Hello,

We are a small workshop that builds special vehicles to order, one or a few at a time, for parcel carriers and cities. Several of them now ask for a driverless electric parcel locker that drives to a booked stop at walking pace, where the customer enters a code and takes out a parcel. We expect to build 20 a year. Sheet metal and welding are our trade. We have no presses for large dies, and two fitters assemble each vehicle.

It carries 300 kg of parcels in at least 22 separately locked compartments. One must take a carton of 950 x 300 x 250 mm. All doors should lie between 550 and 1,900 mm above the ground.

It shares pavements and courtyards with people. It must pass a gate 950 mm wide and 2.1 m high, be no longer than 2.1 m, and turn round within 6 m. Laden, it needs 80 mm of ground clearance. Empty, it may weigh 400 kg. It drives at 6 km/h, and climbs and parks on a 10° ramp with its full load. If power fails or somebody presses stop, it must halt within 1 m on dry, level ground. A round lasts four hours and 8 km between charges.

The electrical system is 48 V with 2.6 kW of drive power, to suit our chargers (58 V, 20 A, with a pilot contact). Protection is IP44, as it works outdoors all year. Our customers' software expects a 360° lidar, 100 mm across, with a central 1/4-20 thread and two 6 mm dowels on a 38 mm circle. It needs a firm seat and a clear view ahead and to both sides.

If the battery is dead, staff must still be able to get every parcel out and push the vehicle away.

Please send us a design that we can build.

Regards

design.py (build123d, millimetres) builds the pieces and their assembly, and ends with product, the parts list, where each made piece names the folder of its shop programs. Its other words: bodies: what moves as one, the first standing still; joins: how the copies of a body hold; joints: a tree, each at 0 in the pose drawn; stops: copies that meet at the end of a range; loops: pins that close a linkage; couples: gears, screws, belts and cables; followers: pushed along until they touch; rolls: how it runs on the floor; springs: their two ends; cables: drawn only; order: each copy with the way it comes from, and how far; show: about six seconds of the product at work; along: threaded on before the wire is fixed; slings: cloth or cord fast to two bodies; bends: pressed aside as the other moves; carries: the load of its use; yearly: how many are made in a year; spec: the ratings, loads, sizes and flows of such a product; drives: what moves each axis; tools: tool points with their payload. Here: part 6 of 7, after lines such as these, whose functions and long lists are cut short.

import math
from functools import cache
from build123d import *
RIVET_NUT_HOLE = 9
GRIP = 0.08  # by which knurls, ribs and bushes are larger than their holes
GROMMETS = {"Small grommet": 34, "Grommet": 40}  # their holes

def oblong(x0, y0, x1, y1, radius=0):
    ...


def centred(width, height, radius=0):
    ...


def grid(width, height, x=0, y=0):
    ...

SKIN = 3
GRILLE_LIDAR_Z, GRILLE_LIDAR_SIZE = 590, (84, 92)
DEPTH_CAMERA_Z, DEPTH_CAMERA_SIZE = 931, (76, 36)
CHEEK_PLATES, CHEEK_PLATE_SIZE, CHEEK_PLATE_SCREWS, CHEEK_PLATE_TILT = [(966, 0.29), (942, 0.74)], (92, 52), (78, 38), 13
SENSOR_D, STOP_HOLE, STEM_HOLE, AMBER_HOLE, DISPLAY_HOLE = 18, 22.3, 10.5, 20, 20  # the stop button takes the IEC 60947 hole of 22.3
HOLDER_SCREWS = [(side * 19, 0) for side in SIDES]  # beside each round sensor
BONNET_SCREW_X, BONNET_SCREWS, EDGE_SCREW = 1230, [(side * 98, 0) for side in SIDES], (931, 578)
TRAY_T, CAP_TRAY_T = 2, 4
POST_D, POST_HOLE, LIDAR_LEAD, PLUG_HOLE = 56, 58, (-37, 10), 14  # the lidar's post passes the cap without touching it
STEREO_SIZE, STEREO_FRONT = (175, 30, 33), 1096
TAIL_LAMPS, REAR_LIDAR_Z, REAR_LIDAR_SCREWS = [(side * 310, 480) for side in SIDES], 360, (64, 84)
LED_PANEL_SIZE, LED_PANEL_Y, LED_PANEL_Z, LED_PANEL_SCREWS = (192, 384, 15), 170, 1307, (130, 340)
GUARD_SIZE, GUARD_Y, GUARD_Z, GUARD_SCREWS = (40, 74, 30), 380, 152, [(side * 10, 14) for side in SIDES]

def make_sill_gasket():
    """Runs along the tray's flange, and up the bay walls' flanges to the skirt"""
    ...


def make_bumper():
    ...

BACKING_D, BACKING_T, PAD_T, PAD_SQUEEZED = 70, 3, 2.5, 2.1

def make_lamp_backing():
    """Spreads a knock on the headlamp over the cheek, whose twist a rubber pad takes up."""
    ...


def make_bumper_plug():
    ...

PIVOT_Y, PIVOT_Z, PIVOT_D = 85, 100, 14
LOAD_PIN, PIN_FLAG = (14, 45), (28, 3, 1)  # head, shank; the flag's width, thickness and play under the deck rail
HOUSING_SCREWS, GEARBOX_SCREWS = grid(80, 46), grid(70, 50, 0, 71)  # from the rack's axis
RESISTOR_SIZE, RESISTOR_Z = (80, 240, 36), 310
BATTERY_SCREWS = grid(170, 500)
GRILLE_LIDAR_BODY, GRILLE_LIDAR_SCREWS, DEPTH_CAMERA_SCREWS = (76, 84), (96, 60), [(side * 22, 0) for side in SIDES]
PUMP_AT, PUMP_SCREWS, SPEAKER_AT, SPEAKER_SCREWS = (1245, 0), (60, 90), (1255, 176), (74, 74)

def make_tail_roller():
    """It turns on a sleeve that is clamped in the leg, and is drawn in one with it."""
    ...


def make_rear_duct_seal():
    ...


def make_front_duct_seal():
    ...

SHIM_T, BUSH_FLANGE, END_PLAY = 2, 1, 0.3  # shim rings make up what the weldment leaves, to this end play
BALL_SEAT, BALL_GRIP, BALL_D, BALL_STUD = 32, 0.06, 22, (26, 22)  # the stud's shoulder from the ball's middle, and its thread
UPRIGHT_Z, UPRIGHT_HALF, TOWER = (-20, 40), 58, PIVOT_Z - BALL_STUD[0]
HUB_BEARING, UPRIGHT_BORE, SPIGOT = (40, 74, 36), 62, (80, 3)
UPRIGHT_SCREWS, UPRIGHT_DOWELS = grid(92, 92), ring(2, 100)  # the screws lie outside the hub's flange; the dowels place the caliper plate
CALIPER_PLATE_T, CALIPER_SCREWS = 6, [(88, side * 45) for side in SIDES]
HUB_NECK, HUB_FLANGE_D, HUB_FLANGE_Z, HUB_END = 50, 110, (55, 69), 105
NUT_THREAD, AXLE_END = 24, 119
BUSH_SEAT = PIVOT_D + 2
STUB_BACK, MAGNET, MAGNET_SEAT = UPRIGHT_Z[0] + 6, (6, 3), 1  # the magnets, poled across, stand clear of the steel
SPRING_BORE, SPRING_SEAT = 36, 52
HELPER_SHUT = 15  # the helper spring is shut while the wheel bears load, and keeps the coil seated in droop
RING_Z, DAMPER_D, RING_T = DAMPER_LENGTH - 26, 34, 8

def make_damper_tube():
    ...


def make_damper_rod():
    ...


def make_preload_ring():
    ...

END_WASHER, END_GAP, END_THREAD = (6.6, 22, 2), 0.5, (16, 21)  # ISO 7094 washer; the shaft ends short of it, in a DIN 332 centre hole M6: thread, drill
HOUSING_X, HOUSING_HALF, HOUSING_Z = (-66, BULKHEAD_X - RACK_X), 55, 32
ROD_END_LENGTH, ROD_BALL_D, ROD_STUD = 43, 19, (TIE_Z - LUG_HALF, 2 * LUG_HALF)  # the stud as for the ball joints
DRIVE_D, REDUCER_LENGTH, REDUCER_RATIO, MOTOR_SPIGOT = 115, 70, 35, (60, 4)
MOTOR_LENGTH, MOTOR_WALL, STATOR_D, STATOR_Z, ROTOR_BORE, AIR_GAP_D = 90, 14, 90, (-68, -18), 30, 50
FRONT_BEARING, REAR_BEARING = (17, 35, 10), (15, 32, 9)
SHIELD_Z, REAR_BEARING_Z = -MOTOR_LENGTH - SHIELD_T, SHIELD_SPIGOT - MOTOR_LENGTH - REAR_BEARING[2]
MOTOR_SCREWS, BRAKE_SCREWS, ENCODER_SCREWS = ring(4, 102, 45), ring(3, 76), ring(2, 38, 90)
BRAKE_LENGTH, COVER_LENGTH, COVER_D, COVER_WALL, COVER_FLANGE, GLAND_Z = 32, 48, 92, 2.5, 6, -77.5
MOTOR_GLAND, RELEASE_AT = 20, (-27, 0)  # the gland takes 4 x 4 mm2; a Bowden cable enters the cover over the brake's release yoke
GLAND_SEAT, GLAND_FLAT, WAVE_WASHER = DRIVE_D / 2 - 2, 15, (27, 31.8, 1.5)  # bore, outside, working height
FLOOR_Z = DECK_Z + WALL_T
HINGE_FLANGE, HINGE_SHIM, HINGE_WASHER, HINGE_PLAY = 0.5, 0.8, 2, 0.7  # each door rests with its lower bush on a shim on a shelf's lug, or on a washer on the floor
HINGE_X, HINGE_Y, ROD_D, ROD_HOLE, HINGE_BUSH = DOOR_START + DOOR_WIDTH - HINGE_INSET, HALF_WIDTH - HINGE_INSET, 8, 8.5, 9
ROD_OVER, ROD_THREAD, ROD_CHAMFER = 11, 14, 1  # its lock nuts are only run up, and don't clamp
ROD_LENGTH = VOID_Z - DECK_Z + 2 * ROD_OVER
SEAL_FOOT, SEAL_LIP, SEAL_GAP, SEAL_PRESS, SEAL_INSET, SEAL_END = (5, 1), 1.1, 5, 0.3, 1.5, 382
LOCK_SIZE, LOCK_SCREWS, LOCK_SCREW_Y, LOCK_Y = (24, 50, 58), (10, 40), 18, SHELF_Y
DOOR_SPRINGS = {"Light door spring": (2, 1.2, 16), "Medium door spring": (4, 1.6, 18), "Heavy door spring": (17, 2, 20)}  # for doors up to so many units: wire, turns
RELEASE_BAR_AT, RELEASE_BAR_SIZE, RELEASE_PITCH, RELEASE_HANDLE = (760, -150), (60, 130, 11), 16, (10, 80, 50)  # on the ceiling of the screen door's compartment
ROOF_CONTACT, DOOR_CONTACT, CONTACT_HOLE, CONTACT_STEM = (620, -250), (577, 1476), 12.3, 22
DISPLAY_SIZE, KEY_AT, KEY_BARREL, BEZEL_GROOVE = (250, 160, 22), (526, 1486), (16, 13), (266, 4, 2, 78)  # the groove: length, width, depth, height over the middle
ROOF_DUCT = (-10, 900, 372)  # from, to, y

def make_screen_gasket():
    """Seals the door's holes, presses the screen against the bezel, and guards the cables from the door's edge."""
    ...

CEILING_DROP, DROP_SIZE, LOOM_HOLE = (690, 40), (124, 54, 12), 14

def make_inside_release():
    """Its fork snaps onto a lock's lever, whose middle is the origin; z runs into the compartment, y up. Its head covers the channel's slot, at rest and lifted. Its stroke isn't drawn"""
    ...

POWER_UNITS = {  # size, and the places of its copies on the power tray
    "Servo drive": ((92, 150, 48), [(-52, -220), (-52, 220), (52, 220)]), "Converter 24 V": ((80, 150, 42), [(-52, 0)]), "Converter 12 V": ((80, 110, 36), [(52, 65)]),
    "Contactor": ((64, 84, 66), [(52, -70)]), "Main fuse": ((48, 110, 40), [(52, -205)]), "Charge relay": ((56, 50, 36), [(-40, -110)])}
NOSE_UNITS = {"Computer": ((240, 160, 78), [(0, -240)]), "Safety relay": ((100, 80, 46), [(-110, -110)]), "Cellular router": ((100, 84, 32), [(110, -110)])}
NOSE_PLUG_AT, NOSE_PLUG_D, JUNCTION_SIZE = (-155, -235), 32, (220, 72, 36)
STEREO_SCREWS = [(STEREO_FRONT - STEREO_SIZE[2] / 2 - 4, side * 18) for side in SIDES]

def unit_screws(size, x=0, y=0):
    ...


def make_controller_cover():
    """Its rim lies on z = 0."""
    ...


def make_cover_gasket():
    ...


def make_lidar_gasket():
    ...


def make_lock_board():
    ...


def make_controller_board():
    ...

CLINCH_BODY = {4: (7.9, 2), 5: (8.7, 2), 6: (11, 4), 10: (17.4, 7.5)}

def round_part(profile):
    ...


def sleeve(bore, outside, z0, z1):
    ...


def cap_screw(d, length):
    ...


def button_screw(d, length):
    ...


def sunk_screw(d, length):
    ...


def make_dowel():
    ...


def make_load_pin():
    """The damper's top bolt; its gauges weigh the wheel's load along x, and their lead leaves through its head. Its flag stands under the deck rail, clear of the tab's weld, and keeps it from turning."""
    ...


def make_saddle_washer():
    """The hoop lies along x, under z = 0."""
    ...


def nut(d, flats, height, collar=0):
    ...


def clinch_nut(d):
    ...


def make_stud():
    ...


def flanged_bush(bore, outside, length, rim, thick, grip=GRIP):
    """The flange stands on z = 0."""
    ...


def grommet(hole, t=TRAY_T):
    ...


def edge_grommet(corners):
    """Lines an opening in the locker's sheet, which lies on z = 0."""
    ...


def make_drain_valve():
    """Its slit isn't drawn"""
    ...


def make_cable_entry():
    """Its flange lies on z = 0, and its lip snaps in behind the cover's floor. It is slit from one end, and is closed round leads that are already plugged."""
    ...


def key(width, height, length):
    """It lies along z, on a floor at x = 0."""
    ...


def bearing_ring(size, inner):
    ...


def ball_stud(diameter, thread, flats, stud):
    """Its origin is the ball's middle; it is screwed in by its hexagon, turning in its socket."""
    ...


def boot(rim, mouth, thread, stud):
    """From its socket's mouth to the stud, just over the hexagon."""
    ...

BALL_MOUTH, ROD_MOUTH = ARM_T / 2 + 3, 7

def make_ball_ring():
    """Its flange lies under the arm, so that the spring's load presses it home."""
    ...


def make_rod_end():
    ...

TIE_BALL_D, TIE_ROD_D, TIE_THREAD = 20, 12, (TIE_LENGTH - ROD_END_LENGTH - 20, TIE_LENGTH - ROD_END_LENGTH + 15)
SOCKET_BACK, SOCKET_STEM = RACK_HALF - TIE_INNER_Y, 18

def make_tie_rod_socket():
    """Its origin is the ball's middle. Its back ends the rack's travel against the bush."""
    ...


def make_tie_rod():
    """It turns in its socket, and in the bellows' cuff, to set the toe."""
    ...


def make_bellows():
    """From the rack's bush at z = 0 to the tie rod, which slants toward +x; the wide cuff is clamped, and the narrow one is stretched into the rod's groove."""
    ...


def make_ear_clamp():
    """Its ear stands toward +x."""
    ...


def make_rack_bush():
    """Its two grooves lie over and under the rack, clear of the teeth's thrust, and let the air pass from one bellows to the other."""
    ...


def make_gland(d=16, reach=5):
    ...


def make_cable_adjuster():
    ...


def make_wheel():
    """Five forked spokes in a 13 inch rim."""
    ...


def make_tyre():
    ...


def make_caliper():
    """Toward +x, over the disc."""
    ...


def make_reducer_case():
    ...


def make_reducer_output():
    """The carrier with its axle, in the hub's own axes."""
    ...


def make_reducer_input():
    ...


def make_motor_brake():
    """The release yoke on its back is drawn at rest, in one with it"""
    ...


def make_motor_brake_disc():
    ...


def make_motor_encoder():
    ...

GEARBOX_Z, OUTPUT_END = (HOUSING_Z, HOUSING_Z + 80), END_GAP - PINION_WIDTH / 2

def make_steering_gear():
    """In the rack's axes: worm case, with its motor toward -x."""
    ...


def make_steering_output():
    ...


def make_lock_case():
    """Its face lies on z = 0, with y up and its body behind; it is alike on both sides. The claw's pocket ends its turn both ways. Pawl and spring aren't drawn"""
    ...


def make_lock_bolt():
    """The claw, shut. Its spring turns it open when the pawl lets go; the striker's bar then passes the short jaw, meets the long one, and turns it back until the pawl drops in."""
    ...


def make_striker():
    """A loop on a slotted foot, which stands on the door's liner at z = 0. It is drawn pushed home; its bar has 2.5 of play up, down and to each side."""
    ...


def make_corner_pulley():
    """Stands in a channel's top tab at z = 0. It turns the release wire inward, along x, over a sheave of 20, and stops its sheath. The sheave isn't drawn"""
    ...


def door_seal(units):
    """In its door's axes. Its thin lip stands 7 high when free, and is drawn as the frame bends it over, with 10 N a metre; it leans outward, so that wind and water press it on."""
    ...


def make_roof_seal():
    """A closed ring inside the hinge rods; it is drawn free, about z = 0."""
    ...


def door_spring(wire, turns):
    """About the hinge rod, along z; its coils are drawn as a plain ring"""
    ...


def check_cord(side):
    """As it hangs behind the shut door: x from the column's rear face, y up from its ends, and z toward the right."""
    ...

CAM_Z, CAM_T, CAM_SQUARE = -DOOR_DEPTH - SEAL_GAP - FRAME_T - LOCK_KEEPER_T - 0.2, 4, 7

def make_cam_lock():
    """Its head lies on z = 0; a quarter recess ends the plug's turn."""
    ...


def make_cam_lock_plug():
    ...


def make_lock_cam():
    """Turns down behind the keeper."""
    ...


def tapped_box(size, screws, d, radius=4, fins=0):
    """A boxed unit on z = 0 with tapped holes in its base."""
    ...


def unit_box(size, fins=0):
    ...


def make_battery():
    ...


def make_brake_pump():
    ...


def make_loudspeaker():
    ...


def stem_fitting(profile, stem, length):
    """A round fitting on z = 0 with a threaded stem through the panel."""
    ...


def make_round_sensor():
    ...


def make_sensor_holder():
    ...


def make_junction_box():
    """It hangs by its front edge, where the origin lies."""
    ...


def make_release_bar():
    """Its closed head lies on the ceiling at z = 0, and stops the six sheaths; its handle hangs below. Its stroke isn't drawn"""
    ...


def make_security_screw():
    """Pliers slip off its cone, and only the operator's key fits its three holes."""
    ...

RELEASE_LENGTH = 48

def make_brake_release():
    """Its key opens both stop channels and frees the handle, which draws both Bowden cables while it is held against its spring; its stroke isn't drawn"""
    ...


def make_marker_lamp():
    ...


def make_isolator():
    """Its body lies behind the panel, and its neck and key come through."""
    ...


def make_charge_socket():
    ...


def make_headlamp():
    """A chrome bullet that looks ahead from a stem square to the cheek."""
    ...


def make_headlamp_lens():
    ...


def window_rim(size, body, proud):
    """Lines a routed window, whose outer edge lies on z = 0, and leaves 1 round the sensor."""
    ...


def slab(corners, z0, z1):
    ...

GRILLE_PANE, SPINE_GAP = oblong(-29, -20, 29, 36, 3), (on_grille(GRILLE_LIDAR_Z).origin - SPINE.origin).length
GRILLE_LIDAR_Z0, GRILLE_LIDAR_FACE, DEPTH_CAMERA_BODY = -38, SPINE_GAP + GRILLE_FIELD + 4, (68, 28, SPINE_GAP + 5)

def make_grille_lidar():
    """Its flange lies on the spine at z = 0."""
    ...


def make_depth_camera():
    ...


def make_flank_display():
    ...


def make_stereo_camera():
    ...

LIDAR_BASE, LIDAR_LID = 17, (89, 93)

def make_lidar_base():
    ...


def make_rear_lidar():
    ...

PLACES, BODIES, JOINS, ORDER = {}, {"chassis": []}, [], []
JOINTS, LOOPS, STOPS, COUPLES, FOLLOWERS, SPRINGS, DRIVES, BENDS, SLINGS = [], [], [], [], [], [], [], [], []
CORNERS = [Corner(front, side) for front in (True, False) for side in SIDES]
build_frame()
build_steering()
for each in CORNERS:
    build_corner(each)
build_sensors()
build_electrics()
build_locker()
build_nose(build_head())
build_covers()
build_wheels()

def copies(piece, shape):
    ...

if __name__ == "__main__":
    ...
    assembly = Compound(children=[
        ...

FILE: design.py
        *copies("Sill gasket", make_sill_gasket()),  # Sill gasket
        *copies("Bumper", make_bumper()),  # Bumper
        *copies("Controller cover", make_controller_cover()),  # Controller cover
        *copies("Lamp backing", make_lamp_backing()),  # Lamp backing
        *copies("Screen gasket", make_screen_gasket()),  # Screen gasket
        *copies("Cover gasket", make_cover_gasket()),  # Cover gasket
        *copies("Lidar gasket", make_lidar_gasket()),  # Lidar gasket
        *copies("Rear duct seal", make_rear_duct_seal()),  # Rear duct seal
        *copies("Front duct seal", make_front_duct_seal()),  # Front duct seal
        *copies("Lock board", make_lock_board()),  # Lock board
        *copies("Controller board", make_controller_board()),  # Controller board
        *copies("Lock nut M4", nut(4, 7, 3.2, 5)),  # Lock nut M4
        *copies("Lock nut M6", nut(6, 10, 5.2, 7)),  # Lock nut M6
        *copies("Lock nut M8", nut(8, 13, 6.8, 9.2)),  # Lock nut M8
        *copies("Thin nut M10", nut(10, 16, 5)),  # Thin nut M10
        *copies("Axle nut", nut(NUT_THREAD, 36, 12)),  # Axle nut
        *copies("Loom grommet", edge_grommet(centred(LOOM_HOLE, LOOM_HOLE, LOOM_HOLE / 2))),  # Loom grommet
        *copies("Edge grommet", edge_grommet(centred(*DROP_SIZE))),  # Edge grommet
        *copies("Sealing washer M5", sleeve(5.1, 12, 0, 1.5)),  # Sealing washer M5
        *copies("Lamp pad", sleeve(10, BACKING_D, 0, PAD_T)),  # Lamp pad
        *copies("Cable entry", make_cable_entry()),  # Cable entry
        *copies("Small grommet", grommet(GROMMETS["Small grommet"])),  # Small grommet
        *copies("Grommet", grommet(GROMMETS["Grommet"])),  # Grommet
        *copies("Tray grommet", grommet(GROMMETS["Small grommet"], CAP_TRAY_T)),  # Tray grommet
        *copies("Cap plug", round_part([(0, -SKIN - 2), (PLUG_HOLE / 2, -SKIN - 2), (PLUG_HOLE / 2 + 1, -SKIN), (PLUG_HOLE / 2, -SKIN), (PLUG_HOLE / 2, 0), (PLUG_HOLE / 2 + 2, 0), (PLUG_HOLE / 2 + 1, 1), (0, 1)])),  # Cap plug
        *copies("Drain valve", make_drain_valve()),  # Drain valve
        *copies("Corner guard", tapped_box(GUARD_SIZE, GUARD_SCREWS, 5, 6)),  # Corner guard
        *copies("Lidar rim", window_rim(GRILLE_LIDAR_SIZE, GRILLE_LIDAR_BODY, 4)),  # Lidar rim
        *copies("Camera rim", window_rim(DEPTH_CAMERA_SIZE, DEPTH_CAMERA_BODY, 5)),  # Camera rim
        *copies("Letter door seal", door_seal(1)),  # Letter door seal
        *copies("Small door seal", door_seal(2)),  # Small door seal
        *copies("Medium door seal", door_seal(3)),  # Medium door seal
        *copies("Large door seal", door_seal(4)),  # Large door seal
        *copies("Tall door seal", door_seal(7)),  # Tall door seal
        *copies("Half door seal", door_seal(8.5)),  # Half door seal
        *copies("Full door seal", door_seal(17)),  # Full door seal
        *copies("Roof seal", make_roof_seal()),  # Roof seal
        *copies("Clinch nut M4", clinch_nut(4)),  # Clinch nut M4
        *copies("Clinch nut M5", clinch_nut(5)),  # Clinch nut M5
        *copies("Clinch nut M6", clinch_nut(6)),  # Clinch nut M6
        *copies("Hard clinch nut M5", clinch_nut(5)),  # Hard clinch nut M5
        *copies("Hard clinch nut M6", clinch_nut(6)),  # Hard clinch nut M6
        *copies("Clinch nut M10", clinch_nut(10)),  # Clinch nut M10
        *copies("Standoff M3x10", sleeve(3, 4.2 + GRIP, 0, 10)),  # Standoff M3x10
        *copies("Standoff M4x40", sleeve(4, 7.1 + GRIP, 0, 40)),  # Standoff M4x40
        *copies("Standoff M5x14", sleeve(5, 7.1 + GRIP, 0, 14)),  # Standoff M5x14
        *copies("Stud M6x16", make_stud()),  # Stud M6x16
        *copies("Dowel 6x16", make_dowel()),  # Dowel 6x16
        *copies("End washer", sleeve(*END_WASHER[:2], 0, END_WASHER[2])),  # End washer
        *copies("Pivot shim", sleeve(PIVOT_D + 0.2, 24, 0, SHIM_T)),  # Pivot shim
        *copies("Saddle washer", make_saddle_washer()),  # Saddle washer
        *copies("Magnet", sleeve(0, MAGNET[0], 0, MAGNET[1])),  # Magnet
        *copies("Rivet nut M6", sleeve(6, RIVET_NUT_HOLE + GRIP, -14, 0)),  # Rivet nut M6
        *copies("Panel nut M12", nut(12, 17, 4)),  # Panel nut M12
        *copies("Gland nut M12", nut(12, 15, 4)),  # Gland nut M12
        *copies("Panel nut M16", nut(16, 19, 4)),  # Panel nut M16
        *copies("Panel nut M20", nut(20, 26, 4)),  # Panel nut M20
        *copies("Panel nut M22", nut(22, 28, 4)),  # Panel nut M22
        *copies("Panel nut M32", nut(NOSE_PLUG_D, 38, 4)),  # Panel nut M32
        *copies("Lidar screw", stem_fitting([(7, 0), (7, 3, 2), (0, 3)], 6.35, 12)),  # Lidar screw
        *copies("Key 8x7x63", key(8, 7, 63)),  # Key 8x7x63
        *copies("Key 6x6x20", key(6, 6, 20)),  # Key 6x6x20
        *copies("Key 5x5x16", key(5, 5, 16)),  # Key 5x5x16
        *copies("Key 4x4x14", key(4, 4, 14)),  # Key 4x4x14
        *copies("Bearing 6003 outer ring", bearing_ring(FRONT_BEARING, False)),  # Bearing 6003 outer ring
        *copies("Bearing 6003 inner ring", bearing_ring(FRONT_BEARING, True)),  # Bearing 6003 inner ring
        *copies("Bearing 6002 outer ring", bearing_ring(REAR_BEARING, False)),  # Bearing 6002 outer ring
        *copies("Bearing 6002 inner ring", bearing_ring(REAR_BEARING, True)),  # Bearing 6002 inner ring
        *copies("Hub bearing outer ring", bearing_ring(HUB_BEARING, False)),  # Hub bearing outer ring
        *copies("Hub bearing inner ring", bearing_ring(HUB_BEARING, True)),  # Hub bearing inner ring
        *copies("Ball joint ring", make_ball_ring()),  # Ball joint ring
        *copies("Ball joint ball", ball_stud(BALL_D, 12, 17, BALL_STUD)),  # Ball joint ball
        *copies("Ball joint boot", boot(BALL_SEAT / 2, BALL_MOUTH, 12, BALL_STUD)),  # Ball joint boot
        *copies("Rod end", make_rod_end()),  # Rod end
        *copies("Rod end ball", ball_stud(ROD_BALL_D, 10, 16, ROD_STUD)),  # Rod end ball
        *copies("Rod end boot", boot(13, ROD_MOUTH, 10, ROD_STUD)),  # Rod end boot
        *copies("Pivot bush", flanged_bush(PIVOT_D + GRIP, BUSH_SEAT, 20, 22, BUSH_FLANGE)),  # Pivot bush
        *copies("Hinge bush", flanged_bush(ROD_D + 0.15, HINGE_BUSH, 4, 14, HINGE_FLANGE, 0.04)),  # Hinge bush
        *copies("Hinge washer", sleeve(ROD_D + 0.2, 14, 0, HINGE_WASHER)),  # Hinge washer
        *copies("Hinge shim", sleeve(ROD_D + 0.2, 14, 0, HINGE_SHIM)),  # Hinge shim
        *copies("Door bumper", round_part([(0, 0), (5, 0), (4, SEAL_GAP, 1), (0, SEAL_GAP)])),  # Door bumper
        *copies("Rack bush", make_rack_bush()),  # Rack bush
        *copies("Tie rod socket", make_tie_rod_socket()),  # Tie rod socket
        *copies("Tie rod", make_tie_rod()),  # Tie rod
        *copies("Bellows", make_bellows()),  # Bellows
        *copies("Ear clamp", make_ear_clamp()),  # Ear clamp
        *copies("Helper spring", sleeve(SPRING_BORE, SPRING_SEAT, 0, HELPER_SHUT)),  # Helper spring
        *copies("Wave washer", sleeve(*WAVE_WASHER[:2], 0, WAVE_WASHER[2])),  # Wave washer
        *copies("Cable gland M16", make_gland()),  # Cable gland M16
        *copies("Cable gland M20", make_gland(MOTOR_GLAND, 6)),  # Cable gland M20
        *copies("Cable gland M12", make_gland(12, 8)),  # Cable gland M12
        *copies("Cable adjuster", make_cable_adjuster()),  # Cable adjuster
        *copies("Wheel speed sensor", stem_fitting([(9, 0), (9, 14), (0, 14)], 12, 19)),  # Wheel speed sensor
        *copies("Damper tube", make_damper_tube()),  # Damper tube
        *copies("Preload ring", make_preload_ring()),  # Preload ring
        *copies("Damper rod", make_damper_rod()),  # Damper rod
        *copies("Load pin", make_load_pin()),  # Load pin
        *copies("Wheel", make_wheel()),  # Wheel
        *copies("Tyre", make_tyre()),  # Tyre
        *copies("Caliper", make_caliper()),  # Caliper
        *copies("Reducer case", make_reducer_case()),  # Reducer case
        *copies("Reducer output", make_reducer_output()),  # Reducer output
        *copies("Reducer input", make_reducer_input()),  # Reducer input
        *copies("Stator", sleeve(AIR_GAP_D + 1, STATOR_D, *STATOR_Z)),  # Stator
        *copies("Rotor", sleeve(ROTOR_BORE, AIR_GAP_D - 1, *STATOR_Z)),  # Rotor
        *copies("Motor brake", make_motor_brake()),  # Motor brake
        *copies("Motor brake disc", make_motor_brake_disc()),  # Motor brake disc
        *copies("Motor encoder", make_motor_encoder()),  # Motor encoder
        *copies("Steering gear", make_steering_gear()),  # Steering gear
        *copies("Steering output", make_steering_output()),  # Steering output
        *copies("Battery", make_battery()),  # Battery
        *copies("Servo drive", unit_box(POWER_UNITS["Servo drive"][0], 6)),  # Servo drive
        *copies("Converter 24 V", unit_box(POWER_UNITS["Converter 24 V"][0], 5)),  # Converter 24 V
        *copies("Converter 12 V", unit_box(POWER_UNITS["Converter 12 V"][0], 5)),  # Converter 12 V
        *copies("Contactor", unit_box(POWER_UNITS["Contactor"][0])),  # Contactor
        *copies("Main fuse", unit_box(POWER_UNITS["Main fuse"][0])),  # Main fuse
        *copies("Charge relay", unit_box(POWER_UNITS["Charge relay"][0])),  # Charge relay
        *copies("Brake resistor", unit_box(RESISTOR_SIZE, 5)),  # Brake resistor
        *copies("Brake release", make_brake_release()),  # Brake release
        *copies("Computer", unit_box(NOSE_UNITS["Computer"][0], 14)),  # Computer
        *copies("Safety relay", unit_box(NOSE_UNITS["Safety relay"][0])),  # Safety relay
        *copies("Cellular router", unit_box(NOSE_UNITS["Cellular router"][0])),  # Cellular router
        *copies("Junction box", make_junction_box()),  # Junction box
        *copies("Nose plug", stem_fitting([(20, 0), (20, 45), (0, 45)], NOSE_PLUG_D, 16)),  # Nose plug
        *copies("Isolator", make_isolator()),  # Isolator
        *copies("Charge socket", make_charge_socket()),  # Charge socket
        *copies("Brake pump", make_brake_pump()),  # Brake pump
        *copies("Loudspeaker", make_loudspeaker()),  # Loudspeaker
        *copies("LED panel", tapped_box(LED_PANEL_SIZE, grid(*LED_PANEL_SCREWS), 4)),  # LED panel
        *copies("Lock", make_lock_case()),  # Lock
        *copies("Lock bolt", make_lock_bolt()),  # Lock bolt
        *copies("Striker", make_striker()),  # Striker
        *copies("Light door spring", door_spring(*DOOR_SPRINGS["Light door spring"][1:])),  # Light door spring
        *copies("Medium door spring", door_spring(*DOOR_SPRINGS["Medium door spring"][1:])),  # Medium door spring
        *copies("Heavy door spring", door_spring(*DOOR_SPRINGS["Heavy door spring"][1:])),  # Heavy door spring
        *copies("Right check cord", check_cord(-1)),  # Right check cord
        *copies("Left check cord", check_cord(1)),  # Left check cord
        *copies("Release bar", make_release_bar()),  # Release bar
        *copies("Corner pulley", make_corner_pulley()),  # Corner pulley
        *copies("Inside release", make_inside_release()),  # Inside release
        *copies("Tail roller", make_tail_roller()),  # Tail roller
        *copies("Tamper contact", stem_fitting([(9, 0), (9, 2), (0, 2)], 12, CONTACT_STEM)),  # Tamper contact
        *copies("Contact magnet", sleeve(0, 10, 0, 3)),  # Contact magnet
        *copies("Touchscreen", slab(centred(*DISPLAY_SIZE[:2], 8), 0, DISPLAY_SIZE[2])),  # Touchscreen
        *copies("Cam lock", make_cam_lock()),  # Cam lock
        *copies("Cam lock plug", make_cam_lock_plug()),  # Cam lock plug
        *copies("Lock cam", make_lock_cam()),  # Lock cam
        *copies("Locker plug", stem_fitting([(14, 0), (14, 28), (0, 28)], 20, 14)),  # Locker plug
        *copies("Beacon", stem_fitting([(41, 0), (41, 22), (0, 22)], 12, 10)),  # Beacon
        *copies("Beacon lens", round_part([(0, 22), (40, 22), (38, 72, 8), (0, 72)])),  # Beacon lens
        *copies("Radio antenna", stem_fitting([(70, 0), (70, 3), (12, 3), (12, 30), (23, 30), (21, 95, 5), (0, 95)], 12, 10)),  # Radio antenna
        *copies("Satellite antenna", stem_fitting([(56, 0), (56, 30), (20, 46, 30), (0, 46)], 12, 10)),  # Satellite antenna
        *copies("Roof duct", slab(oblong(ROOF_DUCT[0], ROOF_DUCT[2] - 14, ROOF_DUCT[1], ROOF_DUCT[2] + 14, 3), 0, 12)),  # Roof duct
        *copies("Round sensor", make_round_sensor()),  # Round sensor
        *copies("Sensor holder", make_sensor_holder()),  # Sensor holder
        *copies("Amber lamp", make_marker_lamp()),  # Amber lamp
        *copies("Tail lamp", make_marker_lamp()),  # Tail lamp
        *copies("Headlamp", make_headlamp()),  # Headlamp
        *copies("Headlamp lens", make_headlamp_lens()),  # Headlamp lens
        *copies("Corner radar", tapped_box((88, 48, 18), grid(*CHEEK_PLATE_SCREWS), 4)),  # Corner radar
        *copies("Stop button collar", stem_fitting([(15, 0), (15, 9), (0, 9)], 22, 34)),  # Stop button collar
        *copies("Stop button", round_part([(0, 9), (12, 9), (12, 13), (16, 15), (16, 28, 4), (0, 28)])),  # Stop button
        *copies("Flank display", make_flank_display()),  # Flank display
        *copies("Grille lidar", make_grille_lidar()),  # Grille lidar
        *copies("Grille lidar pane", slab(GRILLE_PANE, GRILLE_LIDAR_FACE - 2, GRILLE_LIDAR_FACE - 0.5)),  # Grille lidar pane
        *copies("Depth camera", make_depth_camera()),  # Depth camera
        *copies("Stereo camera", make_stereo_camera()),  # Stereo camera
        *copies("Lidar base", make_lidar_base()),  # Lidar base
        *copies("Lidar", sleeve(0, 100, LIDAR_BASE, LIDAR_LID[0])),  # Lidar
        *copies("Lidar lid", round_part([(0, LIDAR_LID[0]), (50, LIDAR_LID[0]), (50, LIDAR_LID[1], 3), (0, LIDAR_LID[1])])),  # Lidar lid
        *copies("Rear lidar", make_rear_lidar()),  # Rear lidar
        *copies("Bumper plug", make_bumper_plug()),  # Bumper plug
        *copies("Button screw M3x8", button_screw(3, 8)),  # Button screw M3x8
        *copies("Button screw M4x8", button_screw(4, 8)),  # Button screw M4x8
        *copies("Button screw M4x10", button_screw(4, 10)),  # Button screw M4x10
        *copies("Button screw M4x12", button_screw(4, 12)),  # Button screw M4x12
        *copies("Button screw M4x16", button_screw(4, 16)),  # Button screw M4x16
        *copies("Button screw M5x10", button_screw(5, 10)),  # Button screw M5x10
        *copies("Button screw M5x12", button_screw(5, 12)),  # Button screw M5x12
        *copies("Button screw M5x16", button_screw(5, 16)),  # Button screw M5x16
        *copies("Security screw M5x12", make_security_screw()),  # Security screw M5x12
        *copies("Button screw M6x12", button_screw(6, 12)),  # Button screw M6x12
        *copies("Button screw M6x16", button_screw(6, 16)),  # Button screw M6x16
        *copies("Button screw M6x40", button_screw(6, 40)),  # Button screw M6x40
        *copies("Sunk screw M3x10", sunk_screw(3, 10)),  # Sunk screw M3x10
        *copies("Sunk screw M4x16", sunk_screw(4, 16)),  # Sunk screw M4x16
        *copies("Cap screw M3x12", cap_screw(3, 12)),  # Cap screw M3x12
        *copies("Cap screw M4x40", cap_screw(4, 40)),  # Cap screw M4x40
        *copies("Cap screw M5x120", cap_screw(5, 120)),  # Cap screw M5x120
        *copies("Cap screw M6x12", cap_screw(6, 12)),  # Cap screw M6x12
        *copies("Cap screw M6x16", cap_screw(6, 16)),  # Cap screw M6x16
        *copies("Cap screw M8x16", cap_screw(8, 16)),  # Cap screw M8x16
        *copies("Cap screw M8x20", cap_screw(8, 20)),  # Cap screw M8x20
        *copies("Cap screw M8x45", cap_screw(8, 45)),  # Cap screw M8x45
        *copies("Cap screw M8x50", cap_screw(8, 50)),  # Cap screw M8x50
        *copies("Cap screw M8x80", cap_screw(8, 80)),  # Cap screw M8x80
        *copies("Cap screw M10x50", cap_screw(10, 50)),  # Cap screw M10x50
    ])

STEEL, STAINLESS, HARD_STAINLESS, SHEET, BAR, COVER = "mild steel S235", "stainless steel 304", "stainless steel 420", "aluminium 5052-H32", "aluminium 6061-T6", "ABS"
BLACK, RED, GREY, TURQUOISE = "black paint", "#a32530 paint", "#c3c3bf paint", "#93c6cf paint"
COARSE = {3: 0.5, 4: 0.7, 5: 0.8, 6: 1, 8: 1.25, 10: 1.5, 12: 1.75}


def made(folder, material, finish, threads=()):
    return {"folder": folder, "material": material, "finish": finish, **({"threads": threads} if threads else {})}


def bought(name, finish, grams, threads=()):
    return {"bought": name, "finish": finish, "grams": grams, **({"threads": threads} if threads else {})}


def rubber(name, grams):
    return {**bought(name, "black rubber", grams), "material": "rubber EPDM"}


def tapped(d, places, z0, z1, pitch=None, male=False):
    return [{"male": male, "d": d, "pitch": pitch or COARSE[d], "from": [x, y, z0], "to": [x, y, z1]} for x, y in places]


def along_x(d, places, x0, x1):
    return [{"male": False, "d": d, "pitch": COARSE[d], "from": [x0, y, z], "to": [x1, y, z]} for y, z in places]


def stem(d, length, pitch):
    return tapped(d, [(0, 0)], 0, -length, pitch, male=True)


product = {
    "name": "Autonomous parcel locker vehicle",
    "yearly": 20,
    "pieces": {
        "Keel rail": made("keel_rail", STEEL, BLACK),
        "Deck rail": made("deck_rail", STEEL, BLACK),
        "Cross member": made("cross_member", STEEL, BLACK),
        "Crush sleeve": made("crush_sleeve", STEEL, BLACK),
        "Bumper arm": made("bumper_arm", STEEL, BLACK),
        "Bulkhead": made("bulkhead", STEEL, BLACK),
        "Bulkhead brace": made("bulkhead_brace", STEEL, BLACK),
        "Bay wall": made("bay_wall", STEEL, BLACK),
        "Bay strap": made("bay_strap", STEEL, BLACK),
        "Damper tab": made("damper_tab", STEEL, BLACK),
        "Arch liner": made("arch_liner", STEEL, BLACK),
        "Left front liner": made("left_front_liner", STEEL, BLACK),
        "Right front liner": made("right_front_liner", STEEL, BLACK),
        "Liner stay": made("liner_stay", STEEL, BLACK),
        "Sensor spine": made("sensor_spine", STEEL, BLACK),
        "Rear carrier": made("rear_carrier", STEEL, BLACK),
        "Nose lug": made("nose_lug", STEEL, BLACK),
        "Bumper plate": made("bumper_plate", STEEL, BLACK),
        "Apron": made("apron", STEEL, BLACK),
        "Hoop": made("hoop", STEEL, BLACK),
        "Rear web": made("rear_web", STEEL, BLACK),
        "Front web": made("front_web", STEEL, BLACK),
        "Bumper hanger": made("bumper_hanger", STEEL, BLACK),
        "Toe lug": made("toe_lug", STEEL, BLACK),
        "Toe bar": made("toe_bar", STEEL, BLACK),
        "Tow eye": made("tow_eye", STEEL, "#1f8a64 paint"),
        "Tail leg": made("tail_leg", STEEL, BLACK),
        "Battery tray": made("battery_tray", STAINLESS, "stainless steel"),
        "Battery guide": made("battery_guide", STAINLESS, "stainless steel"),
        "Battery stop": made("battery_stop", STAINLESS, "stainless steel"),
        "Wishbone": made("wishbone", BAR, "aluminium"),
        "Upright": made("upright", BAR, RED),
        "Caliper plate": made("caliper_plate", STEEL, RED),
        "Hub": made("hub", "steel C45", "zinc steel"),
        "Stub axle": made("stub_axle", "steel C45", "zinc steel"),
        "Hub cap": made("hub_cap", BAR, "aluminium"),
        "Brake disc": made("brake_disc", HARD_STAINLESS, "blackened steel"),
        "Pivot shaft": made("pivot_shaft", HARD_STAINLESS, "stainless steel"),
        "Pivot keeper": made("pivot_keeper", STAINLESS, "stainless steel"),
        "Coil spring": made("coil_spring", "spring steel", BLACK),
        "Rear coil spring": made("rear_coil_spring", "spring steel", BLACK),
        "Rack": made("rack", "alloy steel 42CrMo4", "steel"),
        "Pinion": made("pinion", "case-hardening steel 16MnCr5", "steel"),
        "Rack housing": made("rack_housing", BAR, "aluminium"),
        "Motor housing": made("motor_housing", BAR, "aluminium"),
        "End shield": made("end_shield", BAR, "aluminium"),
        "Brake cover": made("brake_cover", BAR, "aluminium"),
        "Rotor shaft": made("rotor_shaft", "steel C45", "steel"),
        "Locker floor": made("locker_floor", SHEET, TURQUOISE),
        "Rear wall": made("rear_wall", SHEET, TURQUOISE),
        "Divider": made("divider", SHEET, TURQUOISE),
        "Front wall": made("front_wall", SHEET, TURQUOISE),
        "Ceiling": made("ceiling", SHEET, TURQUOISE),
        "Roof": made("roof", SHEET, TURQUOISE),
        "Left shelf": made("left_shelf", SHEET, TURQUOISE),
        "Screen door": made("screen_door", SHEET, TURQUOISE),
        "Rear back panel": made("rear_back_panel", SHEET, TURQUOISE),
        "Front back panel": made("front_back_panel", SHEET, TURQUOISE),
        "Rear shelf": made("rear_shelf", SHEET, TURQUOISE),
        "Front shelf": made("front_shelf", SHEET, TURQUOISE),
        "Letter door": made("letter_door", SHEET, TURQUOISE),
        "Small door": made("small_door", SHEET, TURQUOISE),
        "Medium door": made("medium_door", SHEET, TURQUOISE),
        "Large door": made("large_door", SHEET, TURQUOISE),
        "Tall door": made("tall_door", SHEET, TURQUOISE),
        "Half door": made("half_door", SHEET, TURQUOISE),
        "Full door": made("full_door", SHEET, TURQUOISE),
        "Letter door liner": made("letter_door_liner", SHEET, TURQUOISE),
        "Small door liner": made("small_door_liner", SHEET, TURQUOISE),
        "Medium door liner": made("medium_door_liner", SHEET, TURQUOISE),
        "Large door liner": made("large_door_liner", SHEET, TURQUOISE),
        "Tall door liner": made("tall_door_liner", SHEET, TURQUOISE),
        "Half door liner": made("half_door_liner", SHEET, TURQUOISE),
        "Full door liner": made("full_door_liner", SHEET, TURQUOISE),
        "Screen door liner": made("screen_door_liner", SHEET, TURQUOISE),
        "Striker plate": made("striker_plate", SHEET, TURQUOISE),
        "Cord plate": made("cord_plate", SHEET, TURQUOISE),
        "Cord gusset": made("cord_gusset", SHEET, TURQUOISE),
        "Mullion strip": made("mullion_strip", SHEET, TURQUOISE),
        "Lock keeper": made("lock_keeper", SHEET, TURQUOISE),
        "Right rear frame": made("right_rear_frame", SHEET, TURQUOISE),
        "Right front frame": made("right_front_frame", SHEET, TURQUOISE),
        "Left rear frame": made("left_rear_frame", SHEET, TURQUOISE),
        "Left front frame": made("left_front_frame", SHEET, TURQUOISE),
        "Head ledge": made("head_ledge", SHEET, TURQUOISE),
        "Right lock channel": made("right_lock_channel", SHEET, "aluminium"),
        "Left lock channel": made("left_lock_channel", SHEET, "aluminium"),
        "Right front lock channel": made("right_front_lock_channel", SHEET, "aluminium"),
        "Left front lock channel": made("left_front_lock_channel", SHEET, "aluminium"),
        "Power tray": made("power_tray", SHEET, "aluminium"),
        "Equipment plate": made("equipment_plate", SHEET, "aluminium"),
        "Skirt bracket": made("skirt_bracket", SHEET, "aluminium"),
        "Brow bracket": made("brow_bracket", SHEET, "aluminium"),
        "Foot bracket": made("foot_bracket", SHEET, "aluminium"),
        "Flank bracket": made("flank_bracket", SHEET, "aluminium"),
        "Cap tray": made("cap_tray", SHEET, BLACK),
        "Lidar post": made("lidar_post", BAR, "aluminium"),
        "Hinge rod": made("hinge_rod", STAINLESS, "stainless steel", tapped(ROD_D, [(0, 0)], -ROD_LENGTH, ROD_THREAD - ROD_LENGTH, male=True) + tapped(ROD_D, [(0, 0)], 0, -ROD_THREAD, male=True)),
        "Bezel": made("bezel", "acetal (POM)", "black plastic"),
        "Nose": made("nose", COVER, GREY),
        "Cap": made("cap", COVER, GREY),
        "Right skirt": made("right_skirt", COVER, GREY),
        "Left skirt": made("left_skirt", COVER, GREY),
        "Hatch": made("hatch", COVER, GREY),
        "Rear panel": made("rear_panel", COVER, GREY),
        "Eye pane": made("eye_pane", "acrylic", "#73777c plastic"),
        "Cheek plate": made("cheek_plate", "acrylic", "black plastic"),
        "Cheek gasket": made("cheek_gasket", "foam", "black rubber"),
        "Number plate": made("number_plate", SHEET, "white paint"),
        "Hatch strap": made("hatch_strap", STAINLESS, "stainless steel"),
        "Hatch batten": made("hatch_batten", SHEET, "aluminium"),
        "Hatch sill": made("hatch_sill", SHEET, "aluminium"),
        "Hatch gasket": made("hatch_gasket", "foam", "black rubber"),
        "Sill gasket": made("sill_gasket", "foam", "black rubber"),
        "Bumper": made("bumper", "aluminium 6063-T6", "#cfd0d4 paint"),
        "Controller cover": made("controller_cover", BAR, "aluminium"),
        "Lamp backing": made("lamp_backing", STAINLESS, "stainless steel"),
        "Screen gasket": made("screen_gasket", "foam", "black rubber"),
        "Cover gasket": made("cover_gasket", "foam", "black rubber"),
        "Lidar gasket": made("lidar_gasket", "foam", "black rubber"),
        "Rear duct seal": made("rear_duct_seal", "foam", "black rubber"),
        "Front duct seal": made("front_duct_seal", "foam", "black rubber"),
        "Lock board": made("lock_board", "FR4", "green"),
        "Controller board": made("controller_board", "FR4", "green"),
        "Lock nut M4": {"bought": "ISO10511 M4"},
        "Lock nut M6": {"bought": "ISO7040 M6"},
        "Lock nut M8": {"bought": "ISO7040 M8"},
        "Thin nut M10": {"bought": "ISO4035 M10"},
        "Axle nut": bought("all-metal prevailing-torque lock nut M24x1.5, low", "zinc steel", 60, tapped(NUT_THREAD, [(0, 0)], 0, 12, 1.5)),
        "Loom grommet": rubber("open rubber grommet 14 for 1.5 mm sheet", 0.4),
        "Edge grommet": rubber("rubber grommet strip for 1.5 mm sheet, 335 long", 3),
        "Sealing washer M5": bought("stainless washer 5.1x12 with bonded EPDM seal", "stainless steel", 1),
        "Lamp pad": rubber("rubber washer 10x70x2.5", 11),
        "Cable entry": rubber("slit rubber cable entry strip, 11 ways", 16),
        "Small grommet": rubber("open rubber grommet 34 for 2 mm sheet", 3),
        "Grommet": rubber("open rubber grommet 40 for 2 mm sheet", 4),
        "Tray grommet": rubber("open rubber grommet 34 for 4 mm sheet", 3),
        "Cap plug": {**bought("blanking grommet 14 for 3 mm sheet", "#c3c3bf plastic", 1), "material": "rubber EPDM"},
        "Drain valve": rubber("self-adhesive duckbill drain 12", 1.5),
        "Corner guard": {**rubber("rubber buffer 40x74x30 with two M5 inserts", 105), "threads": tapped(5, GUARD_SCREWS, 0, 12.5)},
        "Lidar rim": rubber("rubber window rim 84x92", 9),
        "Camera rim": rubber("rubber window rim 76x36", 7),
        "Letter door seal": rubber("self-adhesive soft EPDM lip seal 5x7, 10 N/m at 5 high, ring of 850", 11),
        "Small door seal": rubber("self-adhesive soft EPDM lip seal 5x7, 10 N/m at 5 high, ring of 980", 12),
        "Medium door seal": rubber("self-adhesive soft EPDM lip seal 5x7, 10 N/m at 5 high, ring of 1110", 14),
        "Large door seal": rubber("self-adhesive soft EPDM lip seal 5x7, 10 N/m at 5 high, ring of 1240", 16),
        "Tall door seal": rubber("self-adhesive soft EPDM lip seal 5x7, 10 N/m at 5 high, ring of 1630", 21),
        "Half door seal": rubber("self-adhesive soft EPDM lip seal 5x7, 10 N/m at 5 high, ring of 1830", 23),
        "Full door seal": rubber("self-adhesive soft EPDM lip seal 5x7, 10 N/m at 5 high, ring of 2930", 37),
        "Roof seal": rubber("self-adhesive hollow EPDM seal 8x15, 40 N/m at 12.5 high, ring of 4130", 190),
        "Clinch nut M4": {"bought": "CLINCH M4"},
        "Clinch nut M5": {"bought": "CLINCH M5"},
        "Clinch nut M6": {"bought": "CLINCH M6"},
        "Hard clinch nut M5": bought("self-clinching nut M5, hardened, for stainless sheet to 90 HRB", "stainless steel", 0.7, tapped(5, [(0, 0)], CLINCH_BODY[5][1], -0.9)),

        "Hard clinch nut M6": bought("self-clinching nut M6, hardened, for stainless sheet to 90 HRB", "stainless steel", 2.3, tapped(6, [(0, 0)], CLINCH_BODY[6][1], -0.9)),
        "Clinch nut M10": bought("self-clinching nut M10", "zinc steel", 9, tapped(10, [(0, 0)], 7.5, -0.9)),
        "Standoff M3x10": {"bought": "STANDOFF M3x10"},
        "Standoff M4x40": {"bought": "STANDOFF M4x40"},
        "Standoff M5x14": {"bought": "STANDOFF M5x14"},
        "Stud M6x16": {"bought": "STUD M6x16"},
        "Dowel 6x16": {"bought": "ISO2338 6x16"},
        "End washer": bought("extra large washer ISO 7094, 6.6x22x2", "zinc steel", 5),
        "Pivot shim": bought("stainless shim ring 14x24, picked from 0.5 to 3.5", "stainless steel", 4),
        "Saddle washer": bought("saddle washer M6 for tube 25", "zinc steel", 5),
        "Magnet": {"bought": "MAGNET 6x3"},
        "Rivet nut M6": bought("knurled rivet nut M6, flush head", "zinc steel", 4, tapped(6, [(0, 0)], 0, -14)),
        "Panel nut M12": bought("panel nut M12x1", "zinc steel", 4, tapped(12, [(0, 0)], 0, 4, 1)),
        "Gland nut M12": bought("lock nut M12x1.5 for a cable gland", "black plastic", 1, tapped(12, [(0, 0)], 0, 4, 1.5)),
        "Panel nut M16": bought("panel nut M16x1", "zinc steel", 4, tapped(16, [(0, 0)], 0, 4, 1)),
        "Panel nut M20": bought("panel nut M20x1.5", "zinc steel", 6, tapped(20, [(0, 0)], 0, 4, 1.5)),
        "Panel nut M22": bought("panel nut M22x1.5", "zinc steel", 7, tapped(22, [(0, 0)], 0, 4, 1.5)),
        "Panel nut M32": bought("panel nut M32x1.5", "zinc steel", 12, tapped(NOSE_PLUG_D, [(0, 0)], 0, 4, 1.5)),
        "Lidar screw": bought("flanged screw 1/4-20 x 1/2", "stainless steel", 5, stem(6.35, 12, 1.27)),
        "Key 8x7x63": bought("parallel key DIN 6885 A 8x7x63", "steel", 27),
        "Key 6x6x20": bought("parallel key DIN 6885 A 6x6x20", "steel", 5),
        "Key 5x5x16": bought("parallel key DIN 6885 A 5x5x16", "steel", 3),
        "Key 4x4x14": bought("parallel key DIN 6885 A 4x4x14", "steel", 2),
        "Bearing 6003 outer ring": {"bought": "BEARING 6003"},
        "Bearing 6003 inner ring": {"bought": "BEARING 6003"},
        "Bearing 6002 outer ring": {"bought": "BEARING 6002"},
        "Bearing 6002 inner ring": {"bought": "BEARING 6002"},
        "Hub bearing outer ring": bought("sealed double-row wheel bearing 40x74x36", "steel", 400),
        "Hub bearing inner ring": bought("sealed double-row wheel bearing 40x74x36", "steel", 220),
        "Ball joint ring": bought("sealed ball joint, ball 22, press-in housing 32, stud M12, 8 kN axial", "zinc steel", 110),
        "Ball joint ball": bought("sealed ball joint, ball 22, press-in housing 32, stud M12, 8 kN axial", "steel", 80, tapped(12, [(0, 0)], -BALL_STUD[0], -sum(BALL_STUD), male=True)),
        "Ball joint boot": rubber("sealed ball joint, ball 22, press-in housing 32, stud M12, 8 kN axial", 2),
        "Rod end": bought("sealed tie rod end, ball 19, female M10, stud M10", "zinc steel", 85, along_x(10, [(0, 0)], ROD_END_LENGTH, ROD_END_LENGTH - 21)),
        "Rod end ball": bought("sealed tie rod end, ball 19, female M10, stud M10", "steel", 48, tapped(10, [(0, 0)], -ROD_STUD[0], -sum(ROD_STUD), male=True)),
        "Rod end boot": rubber("sealed tie rod end, ball 19, female M10, stud M10", 1),
        "Pivot bush": bought("flanged polymer bush 14x16x21, 0.05 play once pressed in", "black plastic", 2),
        "Hinge bush": bought("flanged steel-backed PTFE bush 8x9x4.5", "stainless steel", 0.8),
        "Hinge washer": bought("stainless shim ring 8x14x2", "stainless steel", 1.5),
        "Hinge shim": bought("stainless shim ring 8x14, picked from 0.3 to 1.5", "stainless steel", 0.6),
        "Door bumper": rubber("self-adhesive rubber bumper 10x5", 0.4),
        "Rack bush": bought("flanged bronze bush 24x28x34 with two lengthwise oil grooves, 0.07 play once pressed in", "bronze", 95),
        "Tie rod socket": bought("inner tie rod with sealed axial ball joint, M12 to M10", "zinc steel", 110, tapped(12, [(0, 0)], SOCKET_BACK, SOCKET_BACK - SOCKET_STEM, male=True)),
        "Tie rod": bought("inner tie rod with sealed axial ball joint, M12 to M10", "zinc steel", 160, tapped(10, [(0, 0)], *TIE_THREAD[::-1], male=True)),
        "Bellows": rubber("steering rack bellows 38 to 10, 140 long, working from 80 to 200", 90),
        "Ear clamp": bought("stepless ear clamp 39.3 to 42.5, band 7 x 0.6", "stainless steel", 5),
        "Helper spring": bought("flat-wire helper spring with coupler, bore 36, 45 free and 15 shut", "black paint", 70),
        "Wave washer": bought("wave spring washer for a 32 bearing, 2.6 free", "blackened steel", 1),
        "Cable gland M16": bought("cable gland M16x1.5, IP68", "black plastic", 8, stem(16, 5, 1.5)),
        "Cable gland M20": bought("screened cable gland M20x1.5 for 9 to 14, IP68", "zinc steel", 30, stem(MOTOR_GLAND, 6, 1.5)),
        "Cable gland M12": bought("cable gland M12x1.5, IP68", "black plastic", 4, stem(12, 8, 1.5)),
        "Cable adjuster": bought("sealed Bowden cable adjuster M6", "zinc steel", 5, stem(6, 7, 1)),
        "Wheel speed sensor": bought("Hall angle sensor M12x1, 12 V", "black plastic", 25, stem(12, 19, 1)),
        "Damper tube": bought("hydraulic damper 203x50, with bump stop", "blackened steel", 420, tapped(DAMPER_D, [(0, 0)], RING_Z + RING_T + 2, RING_Z - 30, 1.5, True)),
        "Preload ring": bought("spring preload ring M34x1.5", "aluminium", 21, tapped(DAMPER_D, [(0, 0)], 0, RING_T, 1.5)),
        "Damper rod": bought("hydraulic damper 203x50, with bump stop", "chrome", 190),
        "Load pin": bought("load-measuring pin M8x45 with anti-rotation flag, 10 kN, 24 V, 4 to 20 mA, IP67", "stainless steel", 44, tapped(8, [(0, 0)], 18 - LOAD_PIN[1], -LOAD_PIN[1], male=True)),
        "Wheel": bought("cast wheel 13x3.00, 5 x 85, with tubeless tyre 110/60-13", "#26272a paint", 3600),
        "Tyre": bought("cast wheel 13x3.00, 5 x 85, with tubeless tyre 110/60-13", "black rubber", 3900),
        "Caliper": bought("hydraulic two-piston brake caliper with pads", "#a32530 paint", 750, tapped(8, CALIPER_SCREWS, UPRIGHT_Z[1] + CALIPER_PLATE_T, UPRIGHT_Z[1] + CALIPER_PLATE_T + 16)),
        "Reducer case": bought("planetary reducer 115, two stages, 35:1, 230 Nm rated, 370 Nm peak, sealed", "blackened steel", 2900, tapped(8, UPRIGHT_SCREWS, REDUCER_LENGTH, REDUCER_LENGTH - 20) + tapped(5, MOTOR_SCREWS, 0, 18)),
        "Reducer output": bought("planetary reducer 115, two stages, 35:1, 230 Nm rated, 370 Nm peak, sealed", "steel", 1500, tapped(NUT_THREAD, [(0, 0)], AXLE_END, HUB_END - 2, 1.5, True)),
        "Reducer input": bought("planetary reducer 115, two stages, 35:1, 230 Nm rated, 370 Nm peak, sealed", "steel", 100),
        "Stator": bought("frameless servo motor 90x50, 48 V, 1.3 kW, 5 Nm rated, 12 Nm peak", "copper", 1450),
        "Rotor": bought("frameless servo motor 90x50, 48 V, 1.3 kW, 5 Nm rated, 12 Nm peak", "steel", 440),
        "Motor brake": bought("spring-applied brake 24 V 20 W, set to 5 Nm, with release yoke", "zinc steel", 950, tapped(3, ENCODER_SCREWS, SHIELD_Z - BRAKE_LENGTH, SHIELD_Z - BRAKE_LENGTH + 8)),
        "Motor brake disc": bought("spring-applied brake 24 V 20 W, set to 5 Nm, with release yoke", "steel", 120),
        "Motor encoder": bought("magnetic on-axis encoder, 14 bit, 5 V", "black plastic", 18),
        "Steering gear": bought("worm gear servo motor 48 V, 400 W at 1500 rpm, 25:1, 47 Nm, with absolute encoder and hexagon socket 8 in the worm's free end", "dark grey paint", 4400, along_x(6, GEARBOX_SCREWS, HOUSING_X[1], HOUSING_X[1] - 14)),
        "Steering output": bought("worm gear servo motor 48 V, 400 W at 1500 rpm, 25:1, 47 Nm, with absolute encoder and hexagon socket 8 in the worm's free end", "steel", 420, tapped(6, [(0, 0)], OUTPUT_END, OUTPUT_END + END_THREAD[0])),
        "Battery": bought("LiFePO4 battery 48 V 50 Ah with protection, thermistors, heater and charge gauge on CAN", "dark grey paint", 28000, tapped(8, BATTERY_SCREWS, 0, 20)),
        "Servo drive": bought("servo drive 48 V, 30 A rated, 60 A peak, with input fuse, CAN, safe torque off, brake chopper and a separately fed brake output", "aluminium", 850, tapped(5, unit_screws(POWER_UNITS["Servo drive"][0]), 0, 12.5)),
        "Converter 24 V": bought("DC converter 48 V to 24 V 15 A", "aluminium", 650, tapped(5, unit_screws(POWER_UNITS["Converter 24 V"][0]), 0, 12.5)),
        "Converter 12 V": bought("DC converter 48 V to 12 V 15 A", "aluminium", 450, tapped(5, unit_screws(POWER_UNITS["Converter 12 V"][0]), 0, 12.5)),
        "Contactor": bought("sealed two-pole contactor 48 V 150 A with precharge, 24 V coil", "black plastic", 450, tapped(5, unit_screws(POWER_UNITS["Contactor"][0]), 0, 12.5)),
        "Main fuse": bought("fuse box 58 V with minus bar: 125 A main, 20 A for the converters, 20 A for charging", "black plastic", 200, tapped(5, unit_screws(POWER_UNITS["Main fuse"][0]), 0, 12.5)),
        "Charge relay": bought("sealed two-pole charge relay 58 V 30 A, closed by the charger's 12 V pilot", "black plastic", 110, tapped(5, unit_screws(POWER_UNITS["Charge relay"][0]), 0, 12.5)),
        "Brake resistor": bought("aluminium-clad brake resistor 3.3 ohm 400 W with thermal switch, IP65", "aluminium", 900, tapped(5, unit_screws(RESISTOR_SIZE), 0, 12.5)),
        "Brake release": bought("key-locked sprung T-handle for two Bowden cables, closes when let go, key captive while unlocked, with two sealed positive-opening contacts 24 V", "black plastic", 220, stem(22, RELEASE_LENGTH, 1.5)),
        "Computer": bought("fanless IP65 computer with graphics module, 24 V 90 W, with 12 V 8 A for its sensors", "black paint", 3200, tapped(5, unit_screws(NOSE_UNITS["Computer"][0]), 0, 12.5)),
        "Safety relay": bought("two-channel IP65 safety relay 24 V with three safe outputs, radio stop receiver and its antenna", "yellow plastic", 280, tapped(5, unit_screws(NOSE_UNITS["Safety relay"][0]), 0, 12.5)),
        "Cellular router": bought("IP65 5G router with satellite and inertial receiver, 12 V 8 W", "aluminium", 320, tapped(5, unit_screws(NOSE_UNITS["Cellular router"][0]), 0, 12.5)),
        "Junction box": bought("IP67 junction box with 12 sockets and one loom", "black plastic", 380, tapped(5, BONNET_SCREWS, 0, 12)),
        "Nose plug": bought("sealed keyed bayonet plug M32, 37 ways, 24 V 5 A", "black plastic", 110, stem(NOSE_PLUG_D, 16, 1.5)),
        "Isolator": bought("battery isolator switch 48 V 150 A", "red plastic", 160, tapped(22, [(0, 0)], 10, -SKIN, 1.5, True)),
        "Charge socket": bought("finger-safe charge socket 58 V 20 A with pilot contacts and cap", "black plastic", 60, stem(22, 30, 1.5)),
        "Brake pump": bought("electric master cylinder 12 V 120 W with reservoir", "aluminium", 2400, tapped(6, grid(*PUMP_SCREWS), 0, 15)),
        "Loudspeaker": bought("waterproof loudspeaker 8 ohm 10 W", "black plastic", 280, tapped(4, grid(*SPEAKER_SCREWS), 0, 10)),
        "LED panel": bought("LED matrix panel 192x384, 12 V 20 W", "black plastic", 480, tapped(4, grid(*LED_PANEL_SCREWS), 0, 10)),
        "Lock": bought("solenoid slam latch with two-jaw rotary claw and pawl, 24 V 0.35 A, frees under 300 N, with release lever and status switch", "zinc steel", 140, along_x(4, [(LOCK_SCREW_Y, z) for z in LOCK_SCREWS], -LOCK_SIZE[0] / 2, LOCK_SIZE[0] / 2)),
        "Lock bolt": bought("solenoid slam latch with two-jaw rotary claw and pawl, 24 V 0.35 A, frees under 300 N, with release lever and status switch", "stainless steel", 8),
        "Striker": bought("stainless loop striker, bar 4, 29 high, on a slotted foot", "stainless steel", 14),
        "Light door spring": bought("stainless torsion spring, wire 1.2, bore 9.5, 16 turns, wound up to give 0.11 Nm on the open door", "stainless steel", 5),
        "Medium door spring": bought("stainless torsion spring, wire 1.6, bore 9.5, 18 turns, wound up to give 0.25 Nm on the open door", "stainless steel", 10),
        "Heavy door spring": bought("stainless torsion spring, wire 2, bore 9.5, 20 turns, wound up to give 0.5 Nm on the open door", "stainless steel", 19),
        "Right check cord": {**bought("braided polyethylene check cord 3 with swaged stops, 250 long, 5 kN", "black plastic", 4), "material": "cord"},
        "Left check cord": {**bought("braided polyethylene check cord 3 with swaged stops, 250 long, 5 kN", "black plastic", 4), "material": "cord"},
        "Release bar": bought("sprung pull handle for six Bowden wires, in a closed head", "red plastic", 160, tapped(5, unit_screws(RELEASE_BAR_SIZE), 0, 12.5)),
        "Corner pulley": bought("closed corner pulley 20 for a Bowden wire, with sheath stop", "black plastic", 14),
        "Inside release": bought("luminous snap-on inside handle for the slam latch's release lever", "#c6e6a0 plastic", 13),
        "Tail roller": bought("cast nylon roller 50x32 on a steel sleeve 8x36, 2.5 kN", "black plastic", 100),
        "Tamper contact": bought("sealed reed contact M12, 24 V, closed within 12 of its magnet", "black plastic", 6, stem(12, CONTACT_STEM, 1)),
        "Contact magnet": bought("self-adhesive magnet 10x3 for a reed contact", "chrome", 2),
        "Touchscreen": bought("heated touchscreen computer 10.1 inch, 24 V 15 W", "#2f6fc0 plastic", 850),
        "Cam lock": bought("sealed steel key cam lock M16, 32 long, quarter turn", "blackened steel", 30, stem(16, 20, 1)),
        "Cam lock plug": bought("sealed steel key cam lock M16, 32 long, quarter turn", "blackened steel", 18, tapped(5, [(0, 0)], CAM_Z - CAM_T + 0.2, CAM_Z + 8)),
        "Lock cam": bought("hardened straight cam 28x16x4 for a cam lock, square 7", "zinc steel", 16),
        "Locker plug": bought("sealed keyed hybrid plug M20: 24 V 5 A, CAN and two coaxial lines", "black plastic", 45, stem(20, 14, 1.5)),
        "Beacon": bought("amber LED beacon 24 V 6 W", "black plastic", 120, stem(12, 10, 1)),
        "Beacon lens": bought("amber LED beacon 24 V 6 W", "#e8901a plastic", 60),
        "Radio antenna": bought("cellular antenna on a ground plate", "black plastic", 220, stem(12, 10, 1)),
        "Satellite antenna": bought("satellite antenna, 5 V", "dark grey plastic", 260, stem(12, 10, 1)),
        "Roof duct": bought("strip antenna for the radio link, 910 long", "black plastic", 240),
        "Round sensor": bought("ultrasonic sensor M18, 12 V", "black plastic", 25, stem(SENSOR_D, 22, 1)),
        "Sensor holder": bought("flange holder M18x1 with two M3 inserts", "black plastic", 4, tapped(SENSOR_D, [(0, 0)], 0, 6, 1) + tapped(3, HOLDER_SCREWS, 0, 6)),
        "Amber lamp": bought("amber LED indicator 12 V 1 W", "#d9772b plastic", 20, stem(AMBER_HOLE, 18, 1.5)),
        "Tail lamp": bought("red LED tail lamp 12 V 1 W", "red plastic", 20, stem(AMBER_HOLE, 18, 1.5)),
        "Headlamp": bought("bullet LED headlamp 100, 12 V 10 W", "chrome", 380, stem(10, 16, 1.5)),
        "Headlamp lens": bought("bullet LED headlamp 100, 12 V 10 W", "clear", 70),
        "Corner radar": bought("short-range radar, 12 V 2 W", "black plastic", 90, tapped(4, grid(*CHEEK_PLATE_SCREWS), 0, 10)),
        "Stop button collar": bought("emergency stop button 22 mm, two normally closed contacts, 24 V", "yellow plastic", 45, stem(22, 34, 1.5)),
        "Stop button": bought("emergency stop button 22 mm, two normally closed contacts, 24 V", "red plastic", 10),
        "Flank display": bought("battery gauge display, 12 V", "black plastic", 70),
        "Grille lidar": bought("solid-state lidar, 12 V 8 W", "aluminium", 560, tapped(5, grid(*GRILLE_LIDAR_SCREWS), 0, 8)),
        "Grille lidar pane": bought("solid-state lidar, 12 V 8 W", "#2f7a5a plastic", 20),
        "Depth camera": bought("depth camera, 5 V 2 W", "black plastic", 90, tapped(4, DEPTH_CAMERA_SCREWS, 0, 10)),
        "Stereo camera": bought("stereo camera 175 mm, 5 V 2 W", "black plastic", 170, tapped(3, [(x - STEREO_FRONT, y) for x, y in STEREO_SCREWS], 0, 8)),
        "Lidar base": bought("360 degree lidar, 32 lines, 12 V 10 W", "aluminium", 300, tapped(6.35, [(0, 0)], 0, 11, 1.27)),
        "Lidar": bought("360 degree lidar, 32 lines, 12 V 10 W", "black plastic", 450),
        "Lidar lid": bought("360 degree lidar, 32 lines, 12 V 10 W", "aluminium", 70),
        "Rear lidar": bought("rear solid-state lidar, 12 V 8 W", "dark grey paint", 620, tapped(5, grid(*REAR_LIDAR_SCREWS), 0, 12.5)),
        "Bumper plug": bought("ribbed tube plug 45x20", "#cfd0d4 plastic", 6),
        "Button screw M3x8": {"bought": "ISO7380 M3x8", "finish": "zinc steel"},
        "Button screw M4x8": {"bought": "ISO7380 M4x8", "finish": "zinc steel"},
        "Button screw M4x10": {"bought": "ISO7380 M4x10"},
        "Button screw M4x12": {"bought": "ISO7380 M4x12", "finish": "zinc steel"},
        "Button screw M4x16": {"bought": "ISO7380 M4x16", "finish": "zinc steel"},
        "Button screw M5x10": {"bought": "ISO7380 M5x10"},
        "Button screw M5x12": {"bought": "ISO7380 M5x12", "finish": "zinc steel"},
        "Button screw M5x16": {"bought": "ISO7380 M5x16", "finish": "zinc steel"},
        "Security screw M5x12": bought("key-coded security screw M5x12, hardened, cone head", "stainless steel", 3, stem(5, 12, 0.8)),
        "Button screw M6x12": {"bought": "ISO7380 M6x12"},
        "Button screw M6x16": {"bought": "ISO7380 M6x16"},
        "Button screw M6x40": {"bought": "ISO7380 M6x40"},
        "Sunk screw M3x10": {"bought": "ISO10642 M3x10"},
        "Sunk screw M4x16": {"bought": "ISO10642 M4x16"},
        "Cap screw M3x12": {"bought": "ISO4762 M3x12"},
        "Cap screw M4x40": {"bought": "ISO4762 M4x40"},
        "Cap screw M5x120": {"bought": "ISO4762 M5x120"},
        "Cap screw M6x12": {"bought": "ISO4762 M6x12"},
        "Cap screw M6x16": {"bought": "ISO4762 M6x16"},
        "Cap screw M8x16": {"bought": "ISO4762 M8x16"},
        "Cap screw M8x20": {"bought": "ISO4762 M8x20"},
        "Cap screw M8x45": {"bought": "ISO4762 M8x45", "finish": "zinc steel"},
        "Cap screw M8x50": {"bought": "ISO4762 M8x50"},
        "Cap screw M8x80": {"bought": "ISO4762 M8x80"},
        "Cap screw M10x50": {"bought": "ISO4762 M10x50"},
    },
    "bodies": BODIES,
    "joins": JOINS,
    "joints": JOINTS,
    "loops": LOOPS,
    "stops": STOPS,
    "couples": COUPLES,
    "followers": FOLLOWERS,
    "springs": SPRINGS,
    "bends": BENDS,
    "slings": SLINGS,
    "drives": DRIVES,
    "rolls": {"along": [1, 0, 0], "wheels": [[corner.body("wheel"), f"Tyre-{k + 1}"] for k, corner in enumerate(CORNERS)]},
    "tools": [{"on": "Locker floor-1", "at": [254, 0, FLOOR_Z], "payload_kg": 300}],
    "carries": [{"on": ["Locker floor-1"], "newtons": 2950}],
